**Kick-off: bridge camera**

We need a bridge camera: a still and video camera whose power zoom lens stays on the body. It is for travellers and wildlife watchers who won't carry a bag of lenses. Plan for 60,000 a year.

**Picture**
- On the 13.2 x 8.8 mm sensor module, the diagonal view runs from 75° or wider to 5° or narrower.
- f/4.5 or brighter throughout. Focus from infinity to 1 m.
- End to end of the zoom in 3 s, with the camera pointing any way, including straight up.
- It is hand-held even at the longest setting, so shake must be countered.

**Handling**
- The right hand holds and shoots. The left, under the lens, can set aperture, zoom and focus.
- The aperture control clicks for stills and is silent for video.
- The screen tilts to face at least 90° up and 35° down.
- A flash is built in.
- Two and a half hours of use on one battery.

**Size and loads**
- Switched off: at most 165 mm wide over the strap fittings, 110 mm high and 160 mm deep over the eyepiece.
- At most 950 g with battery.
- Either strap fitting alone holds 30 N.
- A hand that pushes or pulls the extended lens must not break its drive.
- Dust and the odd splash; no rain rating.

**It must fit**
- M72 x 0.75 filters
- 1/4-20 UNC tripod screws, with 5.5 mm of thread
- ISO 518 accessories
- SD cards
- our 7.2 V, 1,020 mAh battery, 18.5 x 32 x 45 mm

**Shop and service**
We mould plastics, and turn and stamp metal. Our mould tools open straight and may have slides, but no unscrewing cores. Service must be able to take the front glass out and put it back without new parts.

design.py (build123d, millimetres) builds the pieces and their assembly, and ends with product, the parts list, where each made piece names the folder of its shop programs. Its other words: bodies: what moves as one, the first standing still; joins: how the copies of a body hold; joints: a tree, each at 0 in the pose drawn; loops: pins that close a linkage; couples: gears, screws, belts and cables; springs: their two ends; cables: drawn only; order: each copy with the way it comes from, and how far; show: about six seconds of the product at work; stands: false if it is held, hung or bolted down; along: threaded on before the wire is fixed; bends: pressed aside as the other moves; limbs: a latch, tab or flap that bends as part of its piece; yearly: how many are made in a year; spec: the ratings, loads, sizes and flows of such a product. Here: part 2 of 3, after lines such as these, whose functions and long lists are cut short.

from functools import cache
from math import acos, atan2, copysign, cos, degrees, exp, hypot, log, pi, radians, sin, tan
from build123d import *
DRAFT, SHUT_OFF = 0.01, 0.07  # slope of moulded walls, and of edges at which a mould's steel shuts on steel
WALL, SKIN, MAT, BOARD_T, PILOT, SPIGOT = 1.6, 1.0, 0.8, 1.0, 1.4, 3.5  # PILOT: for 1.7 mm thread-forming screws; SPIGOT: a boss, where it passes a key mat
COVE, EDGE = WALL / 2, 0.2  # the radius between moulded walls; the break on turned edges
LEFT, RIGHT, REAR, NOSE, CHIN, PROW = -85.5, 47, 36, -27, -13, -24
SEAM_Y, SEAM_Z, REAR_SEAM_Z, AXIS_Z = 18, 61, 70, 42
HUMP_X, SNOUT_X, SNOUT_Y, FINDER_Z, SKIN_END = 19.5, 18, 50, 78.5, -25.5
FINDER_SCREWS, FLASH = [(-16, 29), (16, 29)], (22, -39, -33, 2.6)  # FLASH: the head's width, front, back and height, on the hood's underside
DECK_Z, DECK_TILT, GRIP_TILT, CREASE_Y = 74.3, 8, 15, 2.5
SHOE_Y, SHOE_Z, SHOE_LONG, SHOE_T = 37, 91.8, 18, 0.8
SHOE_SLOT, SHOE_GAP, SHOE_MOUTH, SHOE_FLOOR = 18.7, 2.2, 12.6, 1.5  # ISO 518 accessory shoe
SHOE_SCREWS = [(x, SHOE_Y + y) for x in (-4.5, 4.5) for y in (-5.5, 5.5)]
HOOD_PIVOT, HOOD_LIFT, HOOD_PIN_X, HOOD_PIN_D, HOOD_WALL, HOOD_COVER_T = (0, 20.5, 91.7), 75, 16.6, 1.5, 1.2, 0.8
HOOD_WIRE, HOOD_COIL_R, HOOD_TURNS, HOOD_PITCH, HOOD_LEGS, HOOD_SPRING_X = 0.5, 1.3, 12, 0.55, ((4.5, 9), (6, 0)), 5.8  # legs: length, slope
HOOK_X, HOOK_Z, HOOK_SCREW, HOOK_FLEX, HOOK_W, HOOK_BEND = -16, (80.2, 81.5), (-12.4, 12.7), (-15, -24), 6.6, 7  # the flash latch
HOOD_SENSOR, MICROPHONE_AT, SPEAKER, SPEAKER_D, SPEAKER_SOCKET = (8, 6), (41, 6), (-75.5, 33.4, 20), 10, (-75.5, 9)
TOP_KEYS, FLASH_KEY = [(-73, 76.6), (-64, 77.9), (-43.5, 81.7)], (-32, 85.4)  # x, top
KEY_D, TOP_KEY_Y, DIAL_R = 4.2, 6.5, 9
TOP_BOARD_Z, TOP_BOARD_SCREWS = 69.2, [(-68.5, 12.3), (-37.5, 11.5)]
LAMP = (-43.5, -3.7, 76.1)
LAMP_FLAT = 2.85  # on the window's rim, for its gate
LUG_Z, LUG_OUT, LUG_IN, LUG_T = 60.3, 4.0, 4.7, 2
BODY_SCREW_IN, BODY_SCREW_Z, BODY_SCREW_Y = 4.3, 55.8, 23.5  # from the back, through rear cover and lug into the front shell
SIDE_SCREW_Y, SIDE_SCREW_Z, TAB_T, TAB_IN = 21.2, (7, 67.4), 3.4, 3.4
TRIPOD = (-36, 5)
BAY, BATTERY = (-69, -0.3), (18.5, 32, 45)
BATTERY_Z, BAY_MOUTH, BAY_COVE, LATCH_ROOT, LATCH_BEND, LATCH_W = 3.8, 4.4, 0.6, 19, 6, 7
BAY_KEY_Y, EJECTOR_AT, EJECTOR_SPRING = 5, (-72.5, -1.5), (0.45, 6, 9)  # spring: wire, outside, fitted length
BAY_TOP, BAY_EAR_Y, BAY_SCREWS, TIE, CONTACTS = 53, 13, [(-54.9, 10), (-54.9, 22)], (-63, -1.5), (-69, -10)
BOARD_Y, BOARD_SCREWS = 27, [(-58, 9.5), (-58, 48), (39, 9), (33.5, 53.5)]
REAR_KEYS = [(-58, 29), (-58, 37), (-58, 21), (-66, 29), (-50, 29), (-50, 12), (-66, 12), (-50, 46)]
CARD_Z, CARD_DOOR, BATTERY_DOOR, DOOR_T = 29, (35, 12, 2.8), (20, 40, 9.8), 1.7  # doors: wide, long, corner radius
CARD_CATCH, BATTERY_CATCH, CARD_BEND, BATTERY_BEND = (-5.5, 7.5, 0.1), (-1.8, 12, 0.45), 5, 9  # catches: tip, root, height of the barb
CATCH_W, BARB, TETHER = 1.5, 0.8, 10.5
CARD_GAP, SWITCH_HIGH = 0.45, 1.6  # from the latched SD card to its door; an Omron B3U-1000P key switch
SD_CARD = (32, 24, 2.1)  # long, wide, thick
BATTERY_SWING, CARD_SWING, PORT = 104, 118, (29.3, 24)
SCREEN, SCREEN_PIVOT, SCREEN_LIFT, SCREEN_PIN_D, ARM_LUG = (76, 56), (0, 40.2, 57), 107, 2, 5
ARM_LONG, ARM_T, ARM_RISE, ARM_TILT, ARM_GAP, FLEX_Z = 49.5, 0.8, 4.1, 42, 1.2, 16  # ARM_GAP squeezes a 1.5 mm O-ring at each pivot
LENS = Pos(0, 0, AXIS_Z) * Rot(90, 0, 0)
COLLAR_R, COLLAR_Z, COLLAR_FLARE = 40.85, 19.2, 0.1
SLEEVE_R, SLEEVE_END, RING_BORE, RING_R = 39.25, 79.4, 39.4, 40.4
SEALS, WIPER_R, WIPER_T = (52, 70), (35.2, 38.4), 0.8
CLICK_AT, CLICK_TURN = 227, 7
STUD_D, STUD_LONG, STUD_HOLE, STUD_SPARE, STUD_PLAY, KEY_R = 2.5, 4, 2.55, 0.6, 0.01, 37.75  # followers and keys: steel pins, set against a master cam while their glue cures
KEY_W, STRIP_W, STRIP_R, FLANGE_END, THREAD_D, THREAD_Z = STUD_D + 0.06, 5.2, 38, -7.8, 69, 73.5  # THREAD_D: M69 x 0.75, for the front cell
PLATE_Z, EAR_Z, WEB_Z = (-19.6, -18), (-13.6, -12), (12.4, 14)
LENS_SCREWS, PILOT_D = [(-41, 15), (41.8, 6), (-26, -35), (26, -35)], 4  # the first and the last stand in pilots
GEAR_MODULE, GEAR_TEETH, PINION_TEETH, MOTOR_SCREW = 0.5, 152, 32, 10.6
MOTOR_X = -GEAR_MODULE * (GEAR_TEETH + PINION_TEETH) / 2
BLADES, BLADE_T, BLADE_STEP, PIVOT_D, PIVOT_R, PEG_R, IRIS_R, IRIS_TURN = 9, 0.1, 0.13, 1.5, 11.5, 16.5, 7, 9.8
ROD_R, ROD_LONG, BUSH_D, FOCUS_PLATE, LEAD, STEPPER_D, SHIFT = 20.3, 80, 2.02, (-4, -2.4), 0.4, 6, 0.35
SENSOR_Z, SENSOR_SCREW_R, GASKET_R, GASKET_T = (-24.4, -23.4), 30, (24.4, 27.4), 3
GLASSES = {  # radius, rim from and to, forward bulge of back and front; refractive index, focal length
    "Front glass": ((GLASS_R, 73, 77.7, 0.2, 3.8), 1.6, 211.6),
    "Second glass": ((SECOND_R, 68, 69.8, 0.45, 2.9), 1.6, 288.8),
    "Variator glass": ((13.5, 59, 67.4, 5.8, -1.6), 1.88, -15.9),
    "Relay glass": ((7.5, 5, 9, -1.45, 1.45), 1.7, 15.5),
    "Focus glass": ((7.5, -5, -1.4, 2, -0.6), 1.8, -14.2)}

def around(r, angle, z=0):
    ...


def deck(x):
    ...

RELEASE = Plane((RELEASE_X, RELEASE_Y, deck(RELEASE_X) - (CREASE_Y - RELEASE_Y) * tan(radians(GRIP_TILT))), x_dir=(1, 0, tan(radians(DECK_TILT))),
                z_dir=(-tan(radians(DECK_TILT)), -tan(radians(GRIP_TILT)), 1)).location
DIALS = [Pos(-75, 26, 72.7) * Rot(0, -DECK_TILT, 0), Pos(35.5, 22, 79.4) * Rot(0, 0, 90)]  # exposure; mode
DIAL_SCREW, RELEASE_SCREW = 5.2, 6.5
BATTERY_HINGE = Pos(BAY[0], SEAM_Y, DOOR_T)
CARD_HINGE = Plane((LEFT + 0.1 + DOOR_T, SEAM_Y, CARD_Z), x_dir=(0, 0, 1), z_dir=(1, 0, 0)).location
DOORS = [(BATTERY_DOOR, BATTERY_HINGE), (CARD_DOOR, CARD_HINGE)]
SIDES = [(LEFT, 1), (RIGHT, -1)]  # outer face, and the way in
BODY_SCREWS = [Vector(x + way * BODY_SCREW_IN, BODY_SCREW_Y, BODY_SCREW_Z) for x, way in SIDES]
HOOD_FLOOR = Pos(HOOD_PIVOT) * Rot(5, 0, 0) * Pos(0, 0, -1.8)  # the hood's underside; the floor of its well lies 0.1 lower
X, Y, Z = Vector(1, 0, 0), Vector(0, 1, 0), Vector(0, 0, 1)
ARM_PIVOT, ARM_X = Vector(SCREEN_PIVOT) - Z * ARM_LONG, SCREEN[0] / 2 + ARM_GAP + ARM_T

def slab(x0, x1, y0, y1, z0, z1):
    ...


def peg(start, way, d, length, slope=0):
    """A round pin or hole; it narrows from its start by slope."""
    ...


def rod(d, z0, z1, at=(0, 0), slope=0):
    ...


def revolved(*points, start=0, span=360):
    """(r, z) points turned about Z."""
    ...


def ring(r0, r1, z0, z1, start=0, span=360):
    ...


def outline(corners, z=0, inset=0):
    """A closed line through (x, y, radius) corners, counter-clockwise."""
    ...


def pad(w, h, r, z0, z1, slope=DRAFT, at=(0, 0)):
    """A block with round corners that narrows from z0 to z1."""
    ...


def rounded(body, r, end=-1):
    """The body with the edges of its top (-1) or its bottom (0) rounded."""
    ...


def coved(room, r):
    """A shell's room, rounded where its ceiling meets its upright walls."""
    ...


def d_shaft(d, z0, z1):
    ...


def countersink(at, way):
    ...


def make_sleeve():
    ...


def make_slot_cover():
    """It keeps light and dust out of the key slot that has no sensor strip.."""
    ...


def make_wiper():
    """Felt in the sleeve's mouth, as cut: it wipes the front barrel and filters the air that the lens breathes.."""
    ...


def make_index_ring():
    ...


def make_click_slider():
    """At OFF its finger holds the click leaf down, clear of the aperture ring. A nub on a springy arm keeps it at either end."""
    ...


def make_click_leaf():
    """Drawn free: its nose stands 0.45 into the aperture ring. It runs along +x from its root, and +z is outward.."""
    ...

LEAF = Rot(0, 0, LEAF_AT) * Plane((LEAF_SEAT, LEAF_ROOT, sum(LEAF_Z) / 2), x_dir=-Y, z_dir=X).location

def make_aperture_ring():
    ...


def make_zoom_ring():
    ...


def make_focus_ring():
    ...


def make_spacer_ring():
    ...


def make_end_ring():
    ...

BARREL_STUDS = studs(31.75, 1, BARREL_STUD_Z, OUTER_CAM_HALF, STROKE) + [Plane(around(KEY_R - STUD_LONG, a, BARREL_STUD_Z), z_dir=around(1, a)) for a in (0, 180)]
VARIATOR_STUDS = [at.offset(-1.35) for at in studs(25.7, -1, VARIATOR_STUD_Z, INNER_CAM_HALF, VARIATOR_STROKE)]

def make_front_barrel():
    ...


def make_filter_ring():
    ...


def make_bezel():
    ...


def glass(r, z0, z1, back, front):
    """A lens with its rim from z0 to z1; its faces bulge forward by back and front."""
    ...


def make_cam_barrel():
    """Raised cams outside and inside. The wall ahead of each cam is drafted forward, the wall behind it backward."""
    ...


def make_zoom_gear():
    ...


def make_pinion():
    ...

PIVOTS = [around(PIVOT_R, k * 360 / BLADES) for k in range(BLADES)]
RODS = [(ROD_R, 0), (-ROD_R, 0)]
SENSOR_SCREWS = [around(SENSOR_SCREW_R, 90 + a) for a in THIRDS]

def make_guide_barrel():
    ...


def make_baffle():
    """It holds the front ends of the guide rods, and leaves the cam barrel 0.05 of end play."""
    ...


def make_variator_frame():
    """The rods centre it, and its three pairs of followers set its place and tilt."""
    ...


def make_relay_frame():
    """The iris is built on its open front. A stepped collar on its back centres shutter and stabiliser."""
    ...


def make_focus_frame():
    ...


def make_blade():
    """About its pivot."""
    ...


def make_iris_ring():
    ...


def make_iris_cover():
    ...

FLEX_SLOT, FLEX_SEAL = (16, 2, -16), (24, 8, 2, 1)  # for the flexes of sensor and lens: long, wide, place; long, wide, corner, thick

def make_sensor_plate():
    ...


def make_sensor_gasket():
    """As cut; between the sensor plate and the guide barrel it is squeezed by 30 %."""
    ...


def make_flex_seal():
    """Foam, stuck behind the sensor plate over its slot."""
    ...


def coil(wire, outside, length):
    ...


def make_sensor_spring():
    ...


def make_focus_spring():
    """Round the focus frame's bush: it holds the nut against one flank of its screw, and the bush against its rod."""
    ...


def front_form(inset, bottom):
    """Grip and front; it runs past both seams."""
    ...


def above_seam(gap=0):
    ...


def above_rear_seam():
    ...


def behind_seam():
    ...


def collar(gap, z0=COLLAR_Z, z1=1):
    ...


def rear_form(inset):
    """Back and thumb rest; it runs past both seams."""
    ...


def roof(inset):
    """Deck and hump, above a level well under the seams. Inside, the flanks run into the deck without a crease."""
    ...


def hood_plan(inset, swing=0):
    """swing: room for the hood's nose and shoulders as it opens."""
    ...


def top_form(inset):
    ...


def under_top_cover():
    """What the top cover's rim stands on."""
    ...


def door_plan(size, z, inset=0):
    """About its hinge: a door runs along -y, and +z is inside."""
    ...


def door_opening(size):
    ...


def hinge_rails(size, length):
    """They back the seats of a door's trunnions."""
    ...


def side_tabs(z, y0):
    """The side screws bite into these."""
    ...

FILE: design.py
def side_holes(z, d):
    return [peg((x - way, SIDE_SCREW_Y, z), X * way, d, 6.3) for x, way in SIDES]

def make_front_shell():
    with BuildPart() as ribs:
        add([rod(5, EAR_Z[1], 14, at, -DRAFT).moved(LENS) for at in LENS_SCREWS])
        add([peg((x, BAY_EAR_Y, z), -Y, 3.8, 20, -DRAFT) for x, z in BAY_SCREWS])
        add([pad(4.9, 5, 0.6, -SEAM_Y, 25, -DRAFT, (x + way * 2.7, SIDE_SCREW_Z[0])).rotate(Axis.X, 90) for x, way in SIDES])
        add([pad(5.2, 4.6, 1, -SEAM_Y, 25, -DRAFT, (at.X, at.Z)).rotate(Axis.X, 90) for at in BODY_SCREWS])
        add(pad(13, 5, 0.5, -TRIPOD[1] - 6.5, 10, -DRAFT, (TRIPOD[0], 1)).rotate(Axis.X, 90))
        add([rail.moved(BATTERY_HINGE) for rail in hinge_rails(BATTERY_DOOR, 40)])
    with BuildPart() as p:
        add([front_form(SKIN, 0).cut(above_seam(), behind_seam()), collar(0).cut(slab(-50, 50, -50, 50, -10, 0.3))])
        add(rounded(front_form(SKIN + WALL, WALL), COVE, 0).cut(ribs.part, above_seam()), mode=Mode.SUBTRACT)
        add(side_tabs(SIDE_SCREW_Z[0], SEAM_Y - 1))
        add(rod(2 * RING_BORE + 0.9, -3, COLLAR_Z + 1, slope=2 * DRAFT).moved(LENS * Rot(0, 0, 90)), mode=Mode.SUBTRACT)
        add([rod(1.85, EAR_Z[1], -3, at, DRAFT).moved(LENS) for at in LENS_SCREWS] + [peg((x, BAY_EAR_Y, z), -Y, PILOT + 0.1, 6, 2 * DRAFT) for x, z in BAY_SCREWS], mode=Mode.SUBTRACT)
        add([peg((at.X, SEAM_Y, at.Z), -Y, 1.9, 14, DRAFT) for at in BODY_SCREWS], mode=Mode.SUBTRACT)
        add([rod(8.94, -1, 4, TRIPOD), *side_holes(SIDE_SCREW_Z[0], PILOT)], mode=Mode.SUBTRACT)
        for size, hinge in DOORS:
            add([cut.moved(hinge) for cut in door_opening(size)], mode=Mode.SUBTRACT)
    return p.part


def make_grip_skin():
    """Its leather grain is the mould's texture, and isn't drawn"""
    with BuildPart() as p:
        add(front_form(0, 0.3).cut(front_form(SKIN - 0.03, 0), above_seam(), behind_seam()))
        add([collar(1.2, 30, -2), slab(SKIN_END, 60, -40, 40, -5, 70), slab(-100, 0, -40, 40, -5, 0.9)], mode=Mode.SUBTRACT)
        add([cut.moved(CARD_HINGE) for cut in door_opening(CARD_DOOR)], mode=Mode.SUBTRACT)
    return p.part


def lug_places():
    return [Pos(x, SEAM_Y + LUG_T / 2, LUG_Z) * Rot(0, 0, 90 - 90 * way) * Pos(0, -LUG_T / 2) for x, way in SIDES]


def lug_notches():
    return [slab(x - way, x + 3 * way, SEAM_Y - 1, SEAM_Y + LUG_T, LUG_Z - 2.2, LUG_Z + 2.2) for x, way in SIDES]


def side_countersinks():
    return [c for z in SIDE_SCREW_Z for c in side_holes(z, 1.9) + [c for x, way in SIDES for c in countersink((x, SIDE_SCREW_Y, z), X * way)]]


def rear_holes():
    """Those that go through the back: keys, speaker, body screws and the screen's flex."""
    keys = [peg((x, REAR + 5, z), -Y, KEY_D + 0.5, 7.5, DRAFT) for x, z in REAR_KEYS] + [peg((SPEAKER[0], REAR + 3, SPEAKER[2] + z), -Y, 1.3, 5.5, DRAFT) for z in (-2.4, 0, 2.4)]
    return keys + body_screw_wells() + [pad(14, 2.4, 1, -REAR - 1, 2.5 - REAR, at=(0, FLEX_Z)).rotate(Axis.X, 90)]


def body_screw_wells():
    return [hole for at in BODY_SCREWS for hole in (peg(at, Y, 4.5, 22, -DRAFT), peg(at, -Y, 2.5, BODY_SCREW_Y - SEAM_Y - LUG_T, DRAFT))]


def arm_pin_holes():
    return [peg(ARM_PIVOT + X * s * (ARM_X + ARM_GAP - 0.2), X * s, SCREEN_PIN_D + 0.04, 70) for s in (-1, 1)]


def port_opening():
    return [cut.moved(Plane.YZ.location) for cut in (pad(8.6, 12, 2, RIGHT + 1, RIGHT - 3.2, at=PORT), rod(2.1, RIGHT + 1, RIGHT - 2.5, (PORT[0], PORT[1] - TETHER)))]


def make_rear_cover():
    seats = [(x, z, BOARD_Y + BOARD_T) for x, z in BOARD_SCREWS] + [(x + way * LUG_IN, LUG_Z, SEAM_Y + LUG_T) for x, way in SIDES]
    with BuildPart() as ribs:
        add([peg((x, y, z), Y, SPIGOT if k < 2 else 3.9, 25, -DRAFT) for k, (x, z, y) in enumerate(seats)] + [peg((x, y + MAT, z), Y, SPIGOT + 0.9, 25, -DRAFT) for x, z, y in seats[:2]])
        add([peg((at.X, SEAM_Y + LUG_T, at.Z), Y, 7, 25, -DRAFT) for at in BODY_SCREWS] + [peg(SPEAKER, Y, SPEAKER_D, 10, -DRAFT).cut(peg(SPEAKER, Y, SPEAKER_D - 2.4, 10, DRAFT))])
        add([pad(3, 1.6, 0.3, -SEAM_Y - LUG_T, -50, -DRAFT, (x + way * 2.4, LUG_Z)).rotate(Axis.X, 90) for x, way in SIDES])
        add([rail.moved(BATTERY_HINGE * Rot(0, 0, 180)) for rail in hinge_rails(BATTERY_DOOR, 25)] + [rail.moved(CARD_HINGE) for rail in hinge_rails(CARD_DOOR, 25)])
    with BuildPart() as p:
        add(rear_form(0).cut(rounded(rear_form(WALL), COVE, 0).cut(ribs.part)))
        add(pad(2 * SNOUT_X - 0.4, 4, 1, 3.2 - REAR, 0.2 - SNOUT_Y, at=(0, REAR_SEAM_Z)).rotate(Axis.X, 90))  # closes the finder's snout
        for s in (-1, 1):  # the screen arm's hinge lugs
            add(pad(ARM_LUG, 6, 0.5, 4 - REAR, -ARM_PIVOT.Y - 2.8, at=(s * (ARM_X + ARM_GAP + ARM_LUG / 2 - 0.07), ARM_PIVOT.Z)).rotate(Axis.X, 90).cut(rear_form(WALL / 2)))
        add([above_rear_seam(), slab(-100, 100, 0, SEAM_Y, -5, 80)], mode=Mode.SUBTRACT)
        add([peg((x, y, z), Y, PILOT, 5.5) for x, z, y in seats] + rear_holes() + arm_pin_holes() + port_opening(), mode=Mode.SUBTRACT)
        add(lug_notches() + side_countersinks(), mode=Mode.SUBTRACT)
        for size, hinge in DOORS:
            add([cut.moved(hinge) for cut in door_opening(size)], mode=Mode.SUBTRACT)
        add(pad(2, 2, 0.3, 2.1, 25, -DRAFT, (CARD_DOOR[0] / 2 - 0.2, 1.15)).rotate(Axis.X, 90).moved(CARD_HINGE).intersect(rear_form(WALL / 2)))  # the card door shuts on it
    return p.part


CONTROL_SCREWS = [seat * Pos(s * r, 0, 0) for seat, r in ((RELEASE, RELEASE_SCREW), (DIALS[0], DIAL_SCREW), (DIALS[1], DIAL_SCREW)) for s in (-1, 1)]
STATUS = Pos(-53, 23.5, deck(-53)) * Rot(0, -DECK_TILT, 0)
MICROPHONE, HOOD_LEAD = Pos(*MICROPHONE_AT, deck(-MICROPHONE_AT[0])) * Rot(0, DECK_TILT, 0), Vector(-4, 17.5, 89.3)
HOOD_SENSOR_SEAT = HOOD_FLOOR * Pos(HOOD_SENSOR[0], HOOD_SENSOR[1] - HOOD_PIVOT[1], -0.1 - WALL)


def top_holes():
    """Those that go straight down through the top cover."""
    upright = lambda at, d: rod(d, at.Z - 2.9, at.Z + 1.5, at, -DRAFT)
    holes = [upright(RELEASE.position, 8.6), *(upright(seat.position, 5.9) for seat in DIALS), upright(STATUS.position, 4), upright(Vector(0, SHOE_Y, SHOE_Z), 3)]
    holes += [upright(HOOD_LEAD, 2), upright(MICROPHONE.position, 2.4), upright(HOOD_SENSOR_SEAT.position + Z * 2, 3), upright(Vector(FLASH_KEY[0] - 0.1, TOP_KEY_Y, FLASH_KEY[1] - 2), KEY_D + 0.5)]
    holes += [pad(4.8, 3.6, 0.4, 86, 90, -DRAFT, (HOOK_X - 1.1, TOP_KEY_Y))]
    return holes + [upright((at * Pos(0, 0, -1)).position + Z, 2) for at in CONTROL_SCREWS] + [rod(KEY_D + 0.3, top - 4.6, top + 2, (x, TOP_KEY_Y), -DRAFT) for x, top in TOP_KEYS]


def hood_pin_holes(play):
    """They run out through the flanks, for the mould's side pins"""
    return [peg(Vector(HOOD_PIVOT) + X * s * (HOOD_PIN_X - 3.7), X * s, HOOD_PIN_D + play, 40) for s in (-1, 1)]


def lamp_hole():
    return [peg(LAMP, Y, 5.6, 3.7), peg(LAMP, -Y, 6.7, 4)]


def eyepiece_notch():
    return pad(21, 10, 1, FINDER_Z + 7, 60, -SHUT_OFF, (0, SNOUT_Y + 2.5))


def make_top_cover():
    seats = [(*at, TOP_BOARD_Z + BOARD_T) for at in TOP_BOARD_SCREWS] + [(*at, FINDER_Z + 2) for at in FINDER_SCREWS] + [(*HOOK_SCREW, HOOK_Z[1])]
    with BuildPart() as ribs:
        add([rod(SPIGOT if k < 2 else 3.9, z, 100, (x, y), -DRAFT) for k, (x, y, z) in enumerate(seats)] + [rod(SPIGOT + 0.9, z + MAT, 100, (x, y), -DRAFT) for x, y, z in seats[:2]])
        add([rod(3.9, SHOE_Z - 5.6, 100, at, -DRAFT) for at in SHOE_SCREWS])
        add([pad(4.6, 4.2, 0.4, REAR_SEAM_Z + 0.05, 90, -DRAFT, (x + way * 2.85, SIDE_SCREW_Y)) for x, way in SIDES])
        add([pad(7, 4, 0.5, HOOD_PIVOT[2] - 2, 100, -DRAFT, (s * (HOOD_PIN_X + 3), HOOD_PIVOT[1])) for s in (-1, 1)])
    with BuildPart() as p:
        add(top_form(0).cut(top_form(WALL).cut(ribs.part), under_top_cover()))
        add([pad(TAB_T, 4, 0.4, REAR_SEAM_Z + 0.3, SIDE_SCREW_Z[1] - 2.4, at=(x + way * TAB_IN, SIDE_SCREW_Y)) for x, way in SIDES])  # tabs
        add(rod(3.8, BAY_TOP, deck(TIE[0]) - 2.3, TIE, -DRAFT))  # screwed down from the battery bay
        add([rod(PILOT + 0.05, z, z + 5.5, (x, y), DRAFT) for x, y, z in (*seats, (*TIE, BAY_TOP))] + [rod(PILOT + 0.05, SHOE_Z, 85, at, DRAFT) for at in SHOE_SCREWS], mode=Mode.SUBTRACT)
        add(top_holes() + hood_pin_holes(0.04) + lamp_hole() + side_holes(SIDE_SCREW_Z[1], PILOT), mode=Mode.SUBTRACT)
        add([c.moved(at) for at in CONTROL_SCREWS for c in countersink((0, 0, 0), -Z)] + [pad(20.2, 14.2, 1, -0.5, 1, -0.15).moved(STATUS), pad(5.2, 9.2, 1, -0.5, 1.5, -0.16).moved(MICROPHONE)], mode=Mode.SUBTRACT)
        add(eyepiece_notch(), mode=Mode.SUBTRACT)
    return p.part


def under_hood():
    """The well's floor as the hood meets it, from shut to its stop."""
    floor = slab(-40, 40, -60, 30, -30, 0).moved(HOOD_FLOOR)
    return floor.fuse(*(floor.rotate(Axis(HOOD_PIVOT, X), (HOOD_LIFT - 1) * k / 3).moved(Pos(0, 0.02, -0.02)) for k in (1, 2, 3))).clean()


def hood_sides(inset):
    return Solid.make_loft([hood_plan(0.15 + inset + DRAFT * (z - 84), 0.55).moved(Pos(0, 0, z)) for z in (80, 100)], ruled=True)

@cache
def hood_form(inset):
    with BuildPart() as p:
        add(hood_sides(inset))
        add(roof(inset), mode=Mode.INTERSECT)
        if inset == HOOD_WALL:
            add(coved(p.part, HOOD_WALL / 2), mode=Mode.REPLACE)
        add(slab(-30, 30, HOOD_PIVOT[1], 40, HOOD_PIVOT[2], 100).cut(peg(Vector(HOOD_PIVOT) - X * 30, X, 7.5 - 2 * inset, 60)), mode=Mode.SUBTRACT)
    return p.part


def make_flash_hood():
    wide, front, back, high = FLASH
    over = lambda height: slab(-30, 30, -50, 10, height, 20).moved(HOOD_FLOOR)
    with BuildPart() as ribs:
        add([pad(6, 6, 0.5, 88, 100, -DRAFT, (s * (HOOD_PIN_X - 0.4), HOOD_PIVOT[1] + 1)) for s in (-1, 1)])
        add([pad(1.2, 4, 0.3, 85, 100, -DRAFT, (x, HOOD_PIVOT[1] + back - 2.4)) & over(high) for x in (-8, 0, 8)])  # they carry the flash head
        add([pad(1.2, 22, 0.3, 85, 100, -DRAFT, (x, 1)) & over(HOOD_COVER_T) for x in (-12.5, 12.5)])  # and these the cover
    with BuildPart() as room:
        add(hood_form(HOOD_WALL).cut(ribs.part))
        fillet(room.faces().sort_by_distance((0, 0, 100))[0].inner_wires().edges(), HOOD_WALL / 4)
    with BuildPart() as p:
        add(hood_form(0))
        add([room.part, under_hood(), *hood_pin_holes(0.1)], mode=Mode.SUBTRACT)
    return p.part


def hood_cover_outline():
    """On the hood's underside. The latch hooks over the edge of its notch."""
    front, key = FLASH[2] + 0.1, TOP_KEY_Y - HOOD_PIVOT[1]
    right = [(20.4, front, 0.5), (20.4, -21, 3), (19.1, -9.5, 2), (14.9, -5.2, 1)]
    notch = [(-HOOK_X - 0.25, key - 2.4, 0.3), (-HOOK_X - 0.25, key + 2.4, 0.3)]
    left = [right[0], right[1], (19.8, key - 2.4, 0.3), *notch, (19.2, key + 2.4, 0.3), *right[2:]]
    return right + [(-x, y, r) for x, y, r in left[::-1]]


def make_flash_cover():
    """It shuts in the flash head's terminals and lead.."""
    with BuildPart() as p:
        with BuildSketch():
            add(Face(outline(hood_cover_outline())))
        extrude(amount=HOOD_COVER_T)
    return p.part


def hood_spring_ends():
    """Where each leg leaves the coil, and its tip; the first lies on the well's floor, the second under the hood's roof."""
    ends = []
    for side, (long, slope) in zip((-1, 1), HOOD_LEGS):
        way = Vector(0, -cos(radians(slope)), side * sin(radians(slope)))
        start = Vector(HOOD_PIVOT) + X * (HOOD_SPRING_X + (side > 0) * HOOD_PITCH * (HOOD_TURNS + 0.5)) + way.cross(X) * side * HOOD_COIL_R
        ends.append((start, start + way * long))
    return ends


def make_hood_spring():
    """A torsion spring on the right hinge pin.."""
    with BuildPart() as p:
        add(coil(HOOD_WIRE + 0.02, 2 * HOOD_COIL_R + HOOD_WIRE + 0.02, HOOD_PITCH * (HOOD_TURNS + 1.5)).moved(facing(Vector(HOOD_PIVOT) + X * (HOOD_SPRING_X - HOOD_PITCH / 2), X)))
        add([peg(start, tip - start, HOOD_WIRE, (tip - start).length) for start, tip in hood_spring_ends()])
    return p.part


HOOK_LEDGE = (HOOD_FLOOR * Pos(0, TOP_KEY_Y + 1.5 - HOOD_PIVOT[1], HOOD_COVER_T)).position.Z + 0.02


def make_flash_latch():
    """The flash key rocks on a springy strip beside it, and draws its hook out of the hood's cover. All but the key is."""
    (z0, z1), (x, top), knee = HOOK_Z, FLASH_KEY, HOOK_FLEX[1]
    with BuildPart() as hook:
        with BuildSketch(Plane.XZ.offset(-TOP_KEY_Y)):
            Polygon((HOOK_X - 1.7, z0), (HOOK_X - 0.1, z0), *[(HOOK_X + u, HOOK_LEDGE + v) for u, v in ((0, 0), (0.85, 0), (0.85, 0.15), (0, 1.3), (-1.5, 1.3))], align=None)
        extrude(amount=2, both=True)
        add(pad(10, 3, 0.5, z0, HOOK_LEDGE + 2, at=(HOOK_X, TOP_KEY_Y)), mode=Mode.INTERSECT)
    with BuildPart() as p:
        with BuildSketch(Plane.XY.offset(z0)):
            with Locations((knee - 2, HOOK_SCREW[1])):
                Rectangle(HOOK_SCREW[0] + 4.3 - knee, HOOK_W, align=(Align.MIN, Align.CENTER))
            with Locations((x, TOP_KEY_Y)):
                Rectangle(HOOK_X - 1 - x, 3, align=(Align.MIN, Align.CENTER))
        extrude(amount=z1 - z0)
        add([slab(x + 4.5, HOOK_X - 1, TOP_KEY_Y - 1.5, TOP_KEY_Y + 1.5, z1, z1 + 1.2), slab(knee - 2, knee, TOP_KEY_Y, HOOK_SCREW[1] + HOOK_W / 2, z0, z1 + 1.2)])
        add([rod(1.9, z0, z1, HOOK_SCREW), *countersink((*HOOK_SCREW, z0), Z)], mode=Mode.SUBTRACT)
        add([rod(KEY_D, z0, top - 0.3, (x, TOP_KEY_Y), DRAFT), rod(KEY_D - 0.1, top - 0.3, top, (x, TOP_KEY_Y), 1.2)])
        add(rod(1.8, z0, top - 1.4, (x, TOP_KEY_Y), 2 * DRAFT), mode=Mode.SUBTRACT)
        add(hook.part)
    return p.part


def door(size, catch):
    """Trunnions lie in the seam of the shells. A slot frees a springy strip, whose barb hooks over the wall; a nail draws it back by its notch."""
    (wide, long, r), (tip, root, ledge) = size, catch
    sheet = lambda inset: Solid.extrude(Face(door_plan(size, -DOOR_T, inset)), Z * DOOR_T)
    with BuildPart() as p:
        add(sheet(0).cut(slab(-30, 30, 0, 30, -5, 5)))
        add([peg((-wide / 2, 0, 0), X, 2 * DOOR_T - 0.04, wide), peg((-wide / 2 - 1.7, 0, 0), X, 2, wide + 3.4)])
        add(sheet(CATCH_W).cut(sheet(CATCH_W + 1.1)).intersect(slab(tip - 1, root, -long, max(r, CATCH_W + 1.1) - long, -2, 1)), mode=Mode.SUBTRACT)
        add([slab(tip - 1, tip, -long - 1, CATCH_W + 1.1 - long, -2, 1), slab(tip, tip + 4, -long - 1, 0.5 - long, -2, 0.6 - DOOR_T)], mode=Mode.SUBTRACT)
        with BuildSketch(Plane.YZ.offset(tip)):
            Polygon(*[(y - long, z) for y, z in ((1.05, 0), (1.05, ledge + 1.6), (0.1, ledge + 1.6), (-BARB, ledge + 0.3), (-BARB, ledge), (0.15, ledge), (0.15, 0))], align=None)
        extrude(amount=2.6, dir=(1, 0, 0))
    return p.part


def make_card_door():
    with BuildPart() as p:
        add(door(CARD_DOOR, CARD_CATCH))
        with BuildSketch(Plane.XY.offset(-DOOR_T)), Locations((0, 4.9 - CARD_DOOR[1])):  # finger groove
            SlotOverall(12.5, 2.4)
        extrude(amount=0.6, mode=Mode.SUBTRACT)
    return p.part


def make_battery_door():
    with BuildPart() as p:
        add(door(BATTERY_DOOR, BATTERY_CATCH))
        add([pad(10, 1.1, 0.4, 0, BATTERY_Z - DOOR_T - 0.3, at=(0, y)) for y in (-9, -24)])  # they back the battery in a knock
    return p.part


def bay(wall, z1):
    """."""
    return rounded(pad(BATTERY[0] + 1.3 + 2 * wall, BATTERY[1] + 1.3 + 2 * wall, 5.4 + wall, BAY_MOUTH, z1, at=BAY), BAY_COVE + wall)


def bay_ear_holes():
    return [peg((x, BAY_EAR_Y - 0.2, z), Y, 2, 4) for x, z in BAY_SCREWS]


def ejector_tower(wall):
    return rounded(rod(EJECTOR_SPRING[1] + 0.6 + 2 * wall, BAY_TOP - 1.1, BATTERY_Z + BATTERY[2] + EJECTOR_SPRING[2] + wall, EJECTOR_AT, DRAFT), BAY_COVE / 2 + wall)


def make_battery_box():
    roof = BAY_TOP - 1.1
    mouth = pad(BATTERY[0] + 2.4, BATTERY[1] + 2.4, 5.95, BAY_MOUTH, BAY_MOUTH + 1.5, 0.38, BAY)
    with BuildPart() as p:
        add([bay(1.1, BAY_TOP), ejector_tower(1.1)])
        fillet(p.faces().filter_by(Plane.XY).sort_by(Axis.Z)[1].inner_wires().edges(), BAY_COVE)
        add(pad(9, 1.6, 0.3, BAY_MOUTH, BAY_SCREWS[1][1] + 3, DRAFT, (BAY_SCREWS[0][0] - 2, BAY_EAR_Y + 0.8)))
        add([bay(0, roof), mouth, ejector_tower(0), rod(2, 45, BAY_TOP, TIE), pad(8, 4, 0.4, 45, BAY_TOP, 0, CONTACTS), *bay_ear_holes()], mode=Mode.SUBTRACT)
        add(pad(1.5, 0.9, 0.2, BAY_MOUTH + 0.2, roof, -DRAFT, (BAY[0] + BATTERY[0] / 2 - 0.05, BAY_KEY_Y)).intersect(bay(0.6, BAY_TOP)))  # key: it runs in the battery's groove
        add([pad(9, 1, 0.3, roof, roof - 2.1, at=(BAY[0], y)) for y in (-14.5, 9)])  # the battery's stops
    return p.part


def make_ejector_spring():
    """It lifts the battery 10 mm when the latch lets go.."""
    return coil(*EJECTOR_SPRING)


LATCH = Pos(BAY[0], BAY[1] - BATTERY[1] / 2 - 1.75, 0)


def make_battery_latch():
    """A leaf on the front of the battery box."""
    top, lean = LATCH_ROOT + 8, lambda z: DRAFT * (z - BAY_MOUTH)
    with BuildPart() as p:
        with BuildSketch(Plane.YZ):
            Polygon((-1.5, DOOR_T + 0.2), (0.9, DOOR_T + 0.2), (3, BATTERY_Z - 0.3), (3, BATTERY_Z), (-0.2, BATTERY_Z), (-0.2, LATCH_ROOT), (lean(LATCH_ROOT), LATCH_ROOT), (lean(top), top), (-1.5, top), align=None)
        extrude(amount=LATCH_W / 2, both=True, taper=0.6)
    return p.part


def frame_pin_holes():
    return [peg((s * (SCREEN[0] / 2 - 4), 0, 0), X * s, SCREEN_PIN_D + 0.04, 40) for s in (-1, 1)]


def make_screen_frame():
    """. About its hinge; +z is to the back, +y down."""
    wide, high = SCREEN
    with BuildPart() as p:
        add(pad(wide, high - 3, 1.5, -3.2, 3.2, at=(0, (high - 3) / 2 - 1)).cut(slab(-50, 50, -5, 0, -5, 5)))
        add(peg((0.1 - wide / 2, 0, 0), X, 6.3, wide - 0.2))
        add([rounded(pad(wide - 3.2, high - 10.2, 1, 3.2, -1.8, at=(0, high / 2 - 0.5)), COVE, 0), rounded(pad(wide - 12, 3.2, 1, -3.3, 1.2), COVE), pad(14, 2.4, 1, -3.3, 0, 0, (0, 7))], mode=Mode.SUBTRACT)
        add(frame_pin_holes(), mode=Mode.SUBTRACT)
    return p.part


ARM_START, ARM_WINDOW, ARM_PILOT = 1.5, (62, 36, 3), (3, 0, -49)
ARM_FLANGE = [(-ARM_START, 2 * ARM_T), (3.6, 2 * ARM_T), (3.6 + 2.8 / tan(radians(ARM_TILT)), 2 * ARM_T + 2.8), (3, 7), (-ARM_LONG - 3, 7), (-ARM_LONG - 3, 2 * ARM_T)]  # its toe stops on the rear cover


def make_screen_arm():
    """. Its underside lies under the lower hinge; +z is to the back, +y down."""
    with BuildPart() as p:
        with BuildSketch(Plane.XZ.offset(ARM_START)):
            with Locations((0, 5)):
                RectangleRounded(2 * ARM_X, 10, 2 * ARM_T)
                RectangleRounded(2 * (ARM_X - ARM_T), 10 - 2 * ARM_T, ARM_T, mode=Mode.SUBTRACT)
            Rectangle(100, 4 * ARM_T, mode=Mode.INTERSECT)
        extrude(amount=ARM_LONG + 3 - ARM_START)
        with BuildSketch(Plane.YZ.offset(ARM_X - ARM_T), Plane.YZ.offset(-ARM_X)):
            Polygon(*ARM_FLANGE, align=None)
            with Locations((0, ARM_RISE), (-ARM_LONG, ARM_RISE)):
                Circle(SCREEN_PIN_D / 2 + 0.05, mode=Mode.SUBTRACT)
        extrude(amount=ARM_T, dir=X)
        add([pad(*ARM_WINDOW, 0, ARM_T, 0, (0, -ARM_LONG / 2)), rod(ARM_PILOT[0], 0, ARM_T, ARM_PILOT[1:])], mode=Mode.SUBTRACT)
    return p.part


def make_eyecup():
    """About the middle of its seat; +z is to the back."""
    lip = lambda z, inset: outline([(i * 20.5, j * 12.2, 10) for i, j in ((-1, -1), (1, -1), (1, 1), (-1, 1))], z, inset)
    with BuildPart() as p:
        add(Solid.make_loft([lip(0, 0.8), lip(4, -0.2), lip(8, -0.3), lip(10, 1)]))
        add([Solid.make_loft([lip(2, 3.6), lip(10.1, 2.2)], ruled=True), pad(20.2, 13.2, 2, 0, 3, 0, (0, 0))], mode=Mode.SUBTRACT)
    return p.part


def make_port_flap():
    """. A rubber plug whose bead snaps behind the wall, on a tail with a barbed anchor; +z is outward."""
    with BuildPart() as p:
        add([pad(8.5, 11.9, 2, 0, -WALL - 0.15), pad(7, 12.8, 2, -WALL - 0.15, -WALL - 0.8, 0, (-0.7, 0)), pad(9.2, 14, 2.5, 0.05, 0.9, 0), pad(7.6, 11, 2, 0, 0.1, 0)])
        add([pad(3.6, TETHER - 4, 1.5, 0.05, 0.9, 0, (0, -TETHER / 2 - 4)), revolved((0, 0.1), (1, 0.1), (1, -WALL - 0.2), (1.45, -WALL - 0.2), (0.7, -WALL - 1.3), (0, -WALL - 1.3)).moved(Pos(0, -TETHER))])
        add(pad(4.6, 9.6, 1, -3, -0.2, at=(-0.4, 0)), mode=Mode.SUBTRACT)
    return p.part


# Controls and fittings

def make_dial():
    knurl = lambda z, r: Wire.make_polygon([around(r - 0.45 * (k % 3 == 0), k * 2.5, z) for k in range(144)])
    with BuildPart() as p:
        add([Solid.make_loft([knurl(0.3, DIAL_R), knurl(4.9, DIAL_R - 0.12)], ruled=True), rod(2 * DIAL_R - 1.3, 4.9, 5.3, slope=0.6)])
        add(rod(2 * DIAL_R - 3.6, 0, 3.8, slope=0.02), mode=Mode.SUBTRACT)
        add(rod(5, 4, -1.2, slope=DRAFT))
        add(d_shaft(3.04, -1.2, 3.8), mode=Mode.SUBTRACT)
    return p.part


def keyed(d, z0, z1):
    """The end of a lever's hub, with a flat."""
    return rod(d, z0, z1).cut(slab(d / 2 - 0.3, d, -d, d, z0, z1))


def make_power_lever():
    with BuildPart() as p:
        add(revolved((2.7, -1.8), (3.7, -1.8), (3.8, 0.1), (8.3, 0.1), (8.28, 1.5), (8, 1.8), (5.75, 1.8), (5.7, 1.1), (2.75, 1.1)))
        add(keyed(7.4, -1.8, -3.6).cut(rod(5.4, -1.8, -3.6, slope=0.02)))
        add(pad(4, 3.4, 1, 0.1, 1.8, at=(9, 0)).rotate(Axis.Z, 50))  # its tab
    return p.part


def make_zoom_lever():
    face = Plane((0, -10.4, 2.3), x_dir=(1, 0, 0), z_dir=(0, -3.6, 2.2)).location
    with BuildPart() as p:
        add(revolved((1.6, -3.8), (2.55, -3.8), (2.6, 1.2), (5.5, 1.2), (5.5, 1.95), (7.1, 1.95), (7.07, 4), (6.8, 4.3), (4.45, 4.3), (4.4, 2.2), (1.65, 2.2)))
        add(keyed(5.1, -3.8, -5.6).cut(rod(3.2, -6, 0)))
        with BuildSketch(Plane.YZ):
            Polygon((-6, 1.95), (-6, 4.1), (-9.3, 4.1), (-11.5, 0.5), (-11.5, 0.2), (-8.7, 0.2), (-8.6, 1.95), align=None)
        extrude(amount=3, both=True)
        with Locations(face), GridLocations(1.1, 0.95, 5, 4), Locations((0, 0, -0.1)):  # chequering
            Cone(0.46, 0.12, 0.4, align=(Align.CENTER, Align.CENTER, Align.MIN))
    return p.part


RELEASE_OUTSIDE = [(1.2, -7.4), (1.5, -7.1), (1.5, 3.3), (4.2, 3.3), (4.2, 5.9), (3.9, 6.2)]
RELEASE_TOP, RELEASE_SOCKET, RELEASE_MOUTH, RELEASE_TRAVEL = RELEASE_OUTSIDE[-1][1], 2.4, 1.9, 0.8  # socket: M3 for a cable release, whose taper is left off
RELEASE_BORE = 1.6  # the switch's centre pin stands in it


def make_release_button():
    with BuildPart() as p:
        add(revolved((RELEASE_BORE / 2, -7.4), *RELEASE_OUTSIDE, (RELEASE_MOUTH, RELEASE_TOP), (1.5, RELEASE_TOP + 1.5 - RELEASE_MOUTH), (1.5, RELEASE_TOP - RELEASE_SOCKET), (RELEASE_BORE / 2, RELEASE_TOP - RELEASE_SOCKET)))
    return p.part


def keymat(keys, screws, box):
    """It lies on its board; each key (x, y, top) stands on a thin cone, and a pip reaches down to its switch."""
    x0, x1, y0, y1 = box
    with BuildPart() as p:
        add(pad(x1 - x0, y1 - y0, 1.5, 0, MAT, 0, ((x0 + x1) / 2, (y0 + y1) / 2)))
        for x, y, top in keys:
            add(revolved((0, 0), (3.25, 0), (3.25, MAT), (2.7, 2.85), (KEY_D / 2, 3.05), (KEY_D / 2 - DRAFT * top, top - 0.3), (KEY_D / 2 - 0.45, top), (0, top)).moved(Pos(x, y)))
            add(rod(5.8, 0, 2.25, (x, y), 0.28).cut(rod(2.6, MAT + 2, SWITCH_HIGH + 0.1, (x, y), 0.1)), mode=Mode.SUBTRACT)
        add([rod(SPIGOT + 0.1, 0, MAT, at) for at in screws], mode=Mode.SUBTRACT)
    return p.part


def make_top_keys():
    return keymat([(x, TOP_KEY_Y, top - TOP_BOARD_Z - BOARD_T) for x, top in TOP_KEYS], TOP_BOARD_SCREWS, (-77, -34, 2.5, 15))


def make_rear_keys():
    """."""
    return keymat([(x, -z, REAR + 1.2 - BOARD_Y - BOARD_T) for x, z in REAR_KEYS], [(x, -z) for x, z in BOARD_SCREWS if x < 0], (-70.5, -45.5, -51.5, -6.5))


def make_lamp_window():
    with BuildPart() as p:
        add([glass(2.6, 0, 0.4, 0.01, 1.3), ring(1.55, 3.3, 0, 0.5), rod(5.5, 0.2, -3.6, slope=DRAFT)])
        add([rod(3.1, -3.6, 0.6), slab(LAMP_FLAT, 4, -3, 3, 0, 1)], mode=Mode.SUBTRACT)
    return p.part


def make_strap_lug():
    """On the side's face, at the seam; +x is inward."""
    with BuildPart() as p:
        with BuildSketch(Plane.XZ):
            with Locations((-LUG_OUT, 0)):
                Circle(3.1)
            Polygon((-0.5, 3.6), (-LUG_OUT, 3.05), (-LUG_OUT, -3.05), (-0.5, -3.6), align=None)
            SlotCenterPoint((LUG_IN / 4, 0), (LUG_IN, 0), 4.2)
            SlotCenterPoint((BODY_SCREW_IN, (BODY_SCREW_Z - LUG_Z) / 2 - 0.2), (BODY_SCREW_IN, BODY_SCREW_Z - LUG_Z), 4.8)
        extrude(amount=-LUG_T)
        with BuildSketch(Plane.YZ.offset(-0.1)), Locations((LUG_T / 2, 0)):
            Ellipse(3.6, 4)
        extrude(amount=-1.2)
        add([peg((-LUG_OUT, 0, 0), Y, 3.1, LUG_T), peg((LUG_IN, 0, 0), Y, 2, LUG_T), peg((BODY_SCREW_IN, 0, BODY_SCREW_Z - LUG_Z), Y, 2.5, LUG_T)], mode=Mode.SUBTRACT)
    return p.part


WIRE_D, WIRE_BEND, WIRE_TWIST, WIRE_LEGS = 1.1, 2.2, 7, (7.5, 7.5, 7.5, 7.5, 7.5, 3)


def ring_path():
    """A triangle wound nearly twice."""
    at, edges = Location(), []
    for k, leg in enumerate(WIRE_LEGS):
        edges.append(Edge.make_line(at.position, (at := at * Pos(leg, 0, 0)).position))
        if k < len(WIRE_LEGS) - 1:
            turns = [at * Pos(0, WIRE_BEND) * Rot(0, 0, a) * Pos(0, -WIRE_BEND) for a in (0, 60, 120)]
            edges.append(Edge.make_three_point_arc(*(t.position for t in turns)))
            at = turns[2] * Rot(WIRE_TWIST, 0, 0)
    return edges


def make_strap_ring():
    with BuildPart() as p:
        with BuildSketch(Plane.YZ):
            Circle(WIRE_D / 2)
        sweep(path=Wire(ring_path()))
    return p.part


def hung(lug):
    """The ring's middle corner lies in the lug's eye."""
    corner = ring_path()[5]
    own = Plane(corner @ 0.5, x_dir=corner % 0.5, z_dir=corner @ 0.5 - corner.arc_center).location
    return Pos((lug * Pos(-LUG_OUT, LUG_T / 2, 0)).position - Z * 0.55) * Rot(0, 0, 106) * own.inverse()


SHOE_HIGH, SHOE_HOLES = SHOE_FLOOR + SHOE_GAP + 2 * SHOE_T, [(3, 0, 0), *((2, x, y - SHOE_Y) for x, y in SHOE_SCREWS)]


def make_shoe():
    half = SHOE_SLOT / 2 + SHOE_T
    with BuildPart() as p:
        with BuildSketch(Plane.XZ), Locations((0, SHOE_HIGH / 2)):
            RectangleRounded(2 * half, SHOE_HIGH, 2 * SHOE_T)
            RectangleRounded(SHOE_SLOT, SHOE_HIGH - 2 * SHOE_T, SHOE_T, mode=Mode.SUBTRACT)
            Rectangle(SHOE_MOUTH, SHOE_HIGH, align=(Align.CENTER, Align.MIN), mode=Mode.SUBTRACT)
        extrude(amount=SHOE_LONG / 2, both=True)
        add([rod(d, 0, SHOE_T, at) for d, *at in SHOE_HOLES], mode=Mode.SUBTRACT)
    return p.part


TRIPOD_OUTSIDE = [(4.5, 0), (4.5, 3.6), (5.75, 3.6), (5.75, 10)]
TRIPOD_D, TRIPOD_PITCH, TRIPOD_DEEP, TRIPOD_MOUTH = 6.35, 1.27, 8.4, 3.5  # 1/4-20 UNC tripod socket


def make_tripod_socket():
    with BuildPart() as p:
        add(revolved((TRIPOD_MOUTH, 0), *TRIPOD_OUTSIDE, (0, TRIPOD_OUTSIDE[-1][1]), (0, TRIPOD_DEEP), (TRIPOD_D / 2, TRIPOD_DEEP), (TRIPOD_D / 2, TRIPOD_MOUTH - TRIPOD_D / 2)))
    return p.part


def rectangle(x0, x1, y0, y1):
    return [(x0, y0, 2), (x1, y0, 2), (x1, y1, 2), (x0, y1, 2)]


MAIN_BOX = (-81, 43.5, -57.5, -4.5)

MAIN_BOARD = [(-76.3, MAIN_BOX[2], 2), (37.8, MAIN_BOX[2], 2), (37.8, -51.2, 2), (MAIN_BOX[1], -51.2, 2), *rectangle(*MAIN_BOX)[2:], (MAIN_BOX[0], -51.2, 2), (-76.3, -51.2, 2)]  # notched for the body screws
TOP_BOARD = rectangle(-78, -33.5, 2, 21)
MAIN_SOCKETS = {"battery": (-44, 50.5), "flash": (-69.5, 52), "top": (-37.5, 31), "zoom": (-41.5, 13), "sensor": (14, 17), "lens": (-17, 18.5), "rings": (36, 41), "finder": (20.6, 45.5), "screen": (7.4, 45.5), "hump": (-12, 52)}  # x, z
TOP_SOCKETS = {"main": (-57, 15.6), "release": (-69, 5.9), "status": (-57, 5.9), "lamp": (-49.5, 5.9), "shoe": (-43.3, 5.9), "exposure": (-44.5, 17.3)}  # x, y


def board(corners, holes):
    with BuildPart() as p:
        with BuildSketch():
            add(Face(outline(corners)))
            with Locations(holes):
                Circle(1, mode=Mode.SUBTRACT)
        extrude(amount=BOARD_T)
    return p.part


def make_main_board():
    return board(MAIN_BOARD, [(x, -z) for x, z in BOARD_SCREWS])


def make_top_board():
    return board(TOP_BOARD, TOP_BOARD_SCREWS)


# Bought parts, by their outsides

def solid(*parts, less=()):
    with BuildPart() as p:
        add(parts)
        if less:
            add(less, mode=Mode.SUBTRACT)
    return p.part


def tapping_screw(d, length):
    return revolved((0, -length), (0.1 * d, -length), (d / 2, 0.8 * d - length), (d / 2, 0), (0.95 * d, 0), (0.95 * d, 0.45 * d), (0.64 * d, 0.83 * d), (0, 0.83 * d))


def dowel(d, long):
    return revolved((0, 0), (0.4 * d, 0), (d / 2, d / 10), (d / 2, long - d / 10), (0.4 * d, long), (0, long))


def home_sensor():
    """From its seat; its fork opens to -z, and a flag passes along x."""
    return solid(slab(-1.5, 1.5, -2.2, 2.2, -3.4, 0), less=[slab(-2, 2, -0.9, 0.9, -4, -1)])


def battery():
    key = BAY_KEY_Y - BAY[1]
    return solid(pad(*BATTERY[:2], 5, 0, BATTERY[2] - 0.8, 0), pad(*BATTERY[:2], 5, BATTERY[2] - 0.8, BATTERY[2], 1), less=[slab(BATTERY[0] / 2 - 1.7, 15, key - 1.3, key + 1.3, -1, 50)])


def sunk_screw():
    return solid(revolved((0, -5), (0.6, -5), (0.85, -4.6), (0.85, -0.85), (1.6, -0.1), (1.6, 0), (0, 0)), less=[slab(-0.9, 0.9, -0.2, 0.2, -0.5, 0), slab(-0.2, 0.2, -0.9, 0.9, -0.5, 0)])


def zoom_motor():
    """From its mounting face; the shaft points along -z."""
    return solid(slab(-5, 5, -8, 8, 0, 9), pad(4.4, 2 * MOTOR_SCREW + 4.4, 2, 0, 3.4, 0), peg((0, -8, 4.6), -Y, 8.6, 14), rod(4, 0, -1.2),
                 less=[rod(3.06, -2, 6), rod(1.6, 0, 3.4, (0, MOTOR_SCREW)), rod(1.6, 0, 3.4, (0, -MOTOR_SCREW))])


def stepper(long, spigot, high, bore):
    return solid(rod(STEPPER_D, 0, -long), rod(spigot, 0, high), less=[rod(bore + 0.06, -8, high)])


def encoder():
    return solid(rod(8, -WALL, -6), pad(2 * DIAL_SCREW + 4.6, 4.6, 2, -WALL, -6, 0), less=[rod(3.06, 0, -5), rod(PILOT, 0, -6, (DIAL_SCREW, 0)), rod(PILOT, 0, -6, (-DIAL_SCREW, 0))])


def release_switch():
    return solid(rod(12, -WALL, -9.8), pad(2 * RELEASE_SCREW + 4, 4, 1.8, -WALL, -6, 0),
                 less=[revolved((0, 0), (4.8, 0), (4.8, -3.7), (3.8, -3.7), (3.8, -5.7), (2.55, -5.7), (2.55, -8.05 - RELEASE_TRAVEL), (0, -8.05 - RELEASE_TRAVEL)), rod(PILOT, 0, -6, (RELEASE_SCREW, 0)), rod(PILOT, 0, -6, (-RELEASE_SCREW, 0))])


def finder():
    return solid(slab(-13, 13, 26.5, SNOUT_Y - 2.7, FINDER_Z - 7.5, FINDER_Z + 7.3), pad(2 * FINDER_SCREWS[1][0] + 4, 4, 1.5, FINDER_Z + 0.5, FINDER_Z + 2, 0, (0, FINDER_SCREWS[1][1])),
                 pad(20, 13, 2, 3 - SNOUT_Y, -2 - SNOUT_Y, 0, (0, FINDER_Z)).rotate(Axis.X, 90),
                 pad(21.4, 14.4, 2.7, -1.85 - SNOUT_Y, -2.7 - SNOUT_Y, 0.4, (0, FINDER_Z)).rotate(Axis.X, 90), less=[rod(2, 70, 90, at) for at in FINDER_SCREWS])


def card_socket():
    """On the front of the main board; its slot leaves the latched card 1 mm of push."""
    (long, wide, thick), x, y = SD_CARD, CARD_HINGE.position.X + CARD_GAP, BOARD_Y - 0.4
    return solid(slab(x + 4.2, x + long + 1.8, y - 2.4, BOARD_Y, CARD_Z - 14, CARD_Z + 14),
                 less=[slab(x, x + long + 1, y - thick - 0.1, y, CARD_Z - wide / 2 - 0.1, CARD_Z + wide / 2 + 0.1)])


def facing(point, way):
    return Plane(point, z_dir=way).location


def each_side(pivot, x):
    return [facing(Vector(pivot) + X * s * x, X * s) for s in (-1, 1)]


BACKWARD = Rot(-90, 0, 0)  # a piece's +z to the back, its +y down
MOTOR_SEAT = LENS * Pos(MOTOR_X, 0, EAR_Z[1])
MAIN_SEAT, SCREEN_SEAT = Pos(0, BOARD_Y, 0) * BACKWARD, Pos(SCREEN_PIVOT) * BACKWARD
SCREW_PLACES = {
    "sensor": [LENS * facing(at + Z * SENSOR_Z[0], -Z) for at in SENSOR_SCREWS],
    "bay": [facing((x, BAY_EAR_Y + 1.6, z), Y) for x, z in BAY_SCREWS],
    "tie": [facing((*TIE, BAY_TOP - 1.1), -Z)],
    "shoe": [Pos(*at, SHOE_Z + SHOE_T) for at in SHOE_SCREWS],
    "top board": [facing((*at, TOP_BOARD_Z), -Z) for at in TOP_BOARD_SCREWS],
    "finder": [facing((*at, FINDER_Z + 0.5), -Z) for at in FINDER_SCREWS],
    "main board": [facing((x, BOARD_Y, z), -Y) for x, z in BOARD_SCREWS],
    "lugs": [facing((x + way * LUG_IN, SEAM_Y, LUG_Z), -Y) for x, way in SIDES]}

if __name__ == "__main__":
    dial, lug, strap_ring, blade, spring, dial_body = make_dial(), make_strap_lug(), make_strap_ring(), make_blade(), make_sensor_spring(), encoder()
    small_screw, lens_screw, case_screw, motor_screw = tapping_screw(1.7, 6), tapping_screw(2.2, 13), sunk_screw(), solid(rod(1.6, -4, 0), rod(3.2, 0, 1.3, slope=0.2))
    guide_rod, hood_pin, screen_pin, arm_pin, dial_shaft = dowel(2, ROD_LONG), dowel(HOOD_PIN_D, 16), dowel(SCREEN_PIN_D, 6), dowel(SCREEN_PIN_D, 8), d_shaft(3, -4.95, 3.7)
    seal, screen_ring, stud, home = Solid.make_torus(39, 0.5), Solid.make_torus(1.75, 0.75), dowel(STUD_D, STUD_LONG), home_sensor()
    glasses = {name: LENS * glass(*sizes) for name, (sizes, *_) in GLASSES.items()}
    assembly = Compound(children=[
        make_front_shell(),  # Front shell-1
        make_grip_skin(),  # Grip skin-1
        make_top_cover(),  # Top cover-1
        make_rear_cover(),  # Rear cover-1
        make_flash_hood(),  # Flash hood-1
        HOOD_FLOOR * make_flash_cover(),  # Flash cover-1
        make_hood_spring(),  # Hood spring-1
        make_flash_latch(),  # Flash latch-1
        make_battery_box(),  # Battery box-1
        Pos(*EJECTOR_AT, BATTERY_Z + BATTERY[2]) * make_ejector_spring(),  # Ejector spring-1
        LATCH * make_battery_latch(),  # Battery latch-1
        BATTERY_HINGE * make_battery_door(),  # Battery door-1
        CARD_HINGE * make_card_door(),  # Card door-1
        Pos(ARM_PIVOT - Y * ARM_RISE) * BACKWARD * make_screen_arm(),  # Screen arm-1
        SCREEN_SEAT * make_screen_frame(),  # Screen frame-1
        Pos(0, SNOUT_Y - 0.2, FINDER_Z) * BACKWARD * make_eyecup(),  # Eyecup-1
        Plane.YZ.location * Pos(*PORT, RIGHT - 0.05) * make_port_flap(),  # Port flap-1
        *[seat * dial for seat in DIALS],  # Dial
        RELEASE * make_power_lever(),  # Power lever-1
        RELEASE * make_zoom_lever(),  # Zoom lever-1
        RELEASE * make_release_button(),  # Release button-1
        Pos(0, 0, TOP_BOARD_Z + BOARD_T) * make_top_keys(),  # Top keys-1
        MAIN_SEAT * Pos(0, 0, BOARD_T) * make_rear_keys(),  # Rear keys-1
        facing(LAMP, -Y) * make_lamp_window(),  # Lamp window-1
        *[at * lug for at in lug_places()],  # Strap lug
        *[hung(at) * strap_ring for at in lug_places()],  # Strap ring
        Pos(0, SHOE_Y, SHOE_Z) * make_shoe(),  # Shoe-1
        Pos(TRIPOD) * make_tripod_socket(),  # Tripod socket-1
        MAIN_SEAT * make_main_board(),  # Main board-1
        Pos(0, 0, TOP_BOARD_Z) * make_top_board(),  # Top board-1
        LENS * make_sleeve(),  # Sleeve-1
        LENS * Pos(-STRIP_R, 0, EAR_Z[1] + 0.1) * Rot(0, -90, 0) * make_slot_cover(),  # Slot cover-1
        LENS * Pos(0, 0, SLEEVE_END - WIPER_T) * make_wiper(),  # Wiper-1
        LENS * LEAF * make_click_leaf(),  # Click leaf-1
        LENS * make_index_ring(),  # Index ring-1
        LENS * Rot(0, 0, CLICK_AT) * make_click_slider(),  # Click slider-1
        LENS * make_aperture_ring(),  # Aperture ring-1
        LENS * make_spacer_ring(),  # Spacer ring-1
        LENS * make_zoom_ring(),  # Zoom ring-1
        LENS * make_focus_ring(),  # Focus ring-1
        LENS * make_end_ring(),  # End ring-1
        LENS * make_front_barrel(),  # Front barrel-1
        LENS * make_filter_ring(),  # Filter ring-1
        LENS * make_bezel(),  # Bezel-1
        LENS * make_cam_barrel(),  # Cam barrel-1
        LENS * make_zoom_gear(),  # Zoom gear-1
        LENS * Pos(MOTOR_X, 0, 0) * make_pinion(),  # Zoom pinion-1
        LENS * make_guide_barrel(),  # Guide barrel-1
        LENS * make_baffle(),  # Baffle-1
        LENS * make_variator_frame(),  # Variator frame-1
        *[LENS * at.location * stud for at in BARREL_STUDS + VARIATOR_STUDS],  # Follower
        LENS * make_relay_frame(),  # Relay frame-1
        LENS * make_focus_frame(),  # Focus frame-1
        LENS * Pos(*RODS[0], FOCUS_PLATE[1]) * make_focus_spring(),  # Focus spring-1
        LENS * Pos(0, FLEX_SLOT[2], SENSOR_Z[0] - FLEX_SEAL[3]) * make_flex_seal(),  # Flex seal-1
        *[LENS * Pos(at + Z * (WEB_Z[1] + 0.03 + k * BLADE_STEP)) * Rot(0, 0, k * 360 / BLADES) * blade for k, at in enumerate(PIVOTS)],  # Iris blade
        LENS * make_iris_ring(),  # Iris ring-1
        LENS * make_iris_cover(),  # Iris cover-1
        LENS * Pos(0, 0, SENSOR_Z[0]) * make_sensor_plate(),  # Sensor plate-1
        LENS * Pos(0, 0, SENSOR_Z[1]) * make_sensor_gasket(),  # Sensor gasket-1
        *[LENS * Pos(at + Z * SENSOR_Z[1]) * spring for at in SENSOR_SCREWS],  # Sensor spring
        glasses["Front glass"],  # Front glass-1
        glasses["Second glass"],  # Second glass-1
        glasses["Variator glass"],  # Variator glass-1
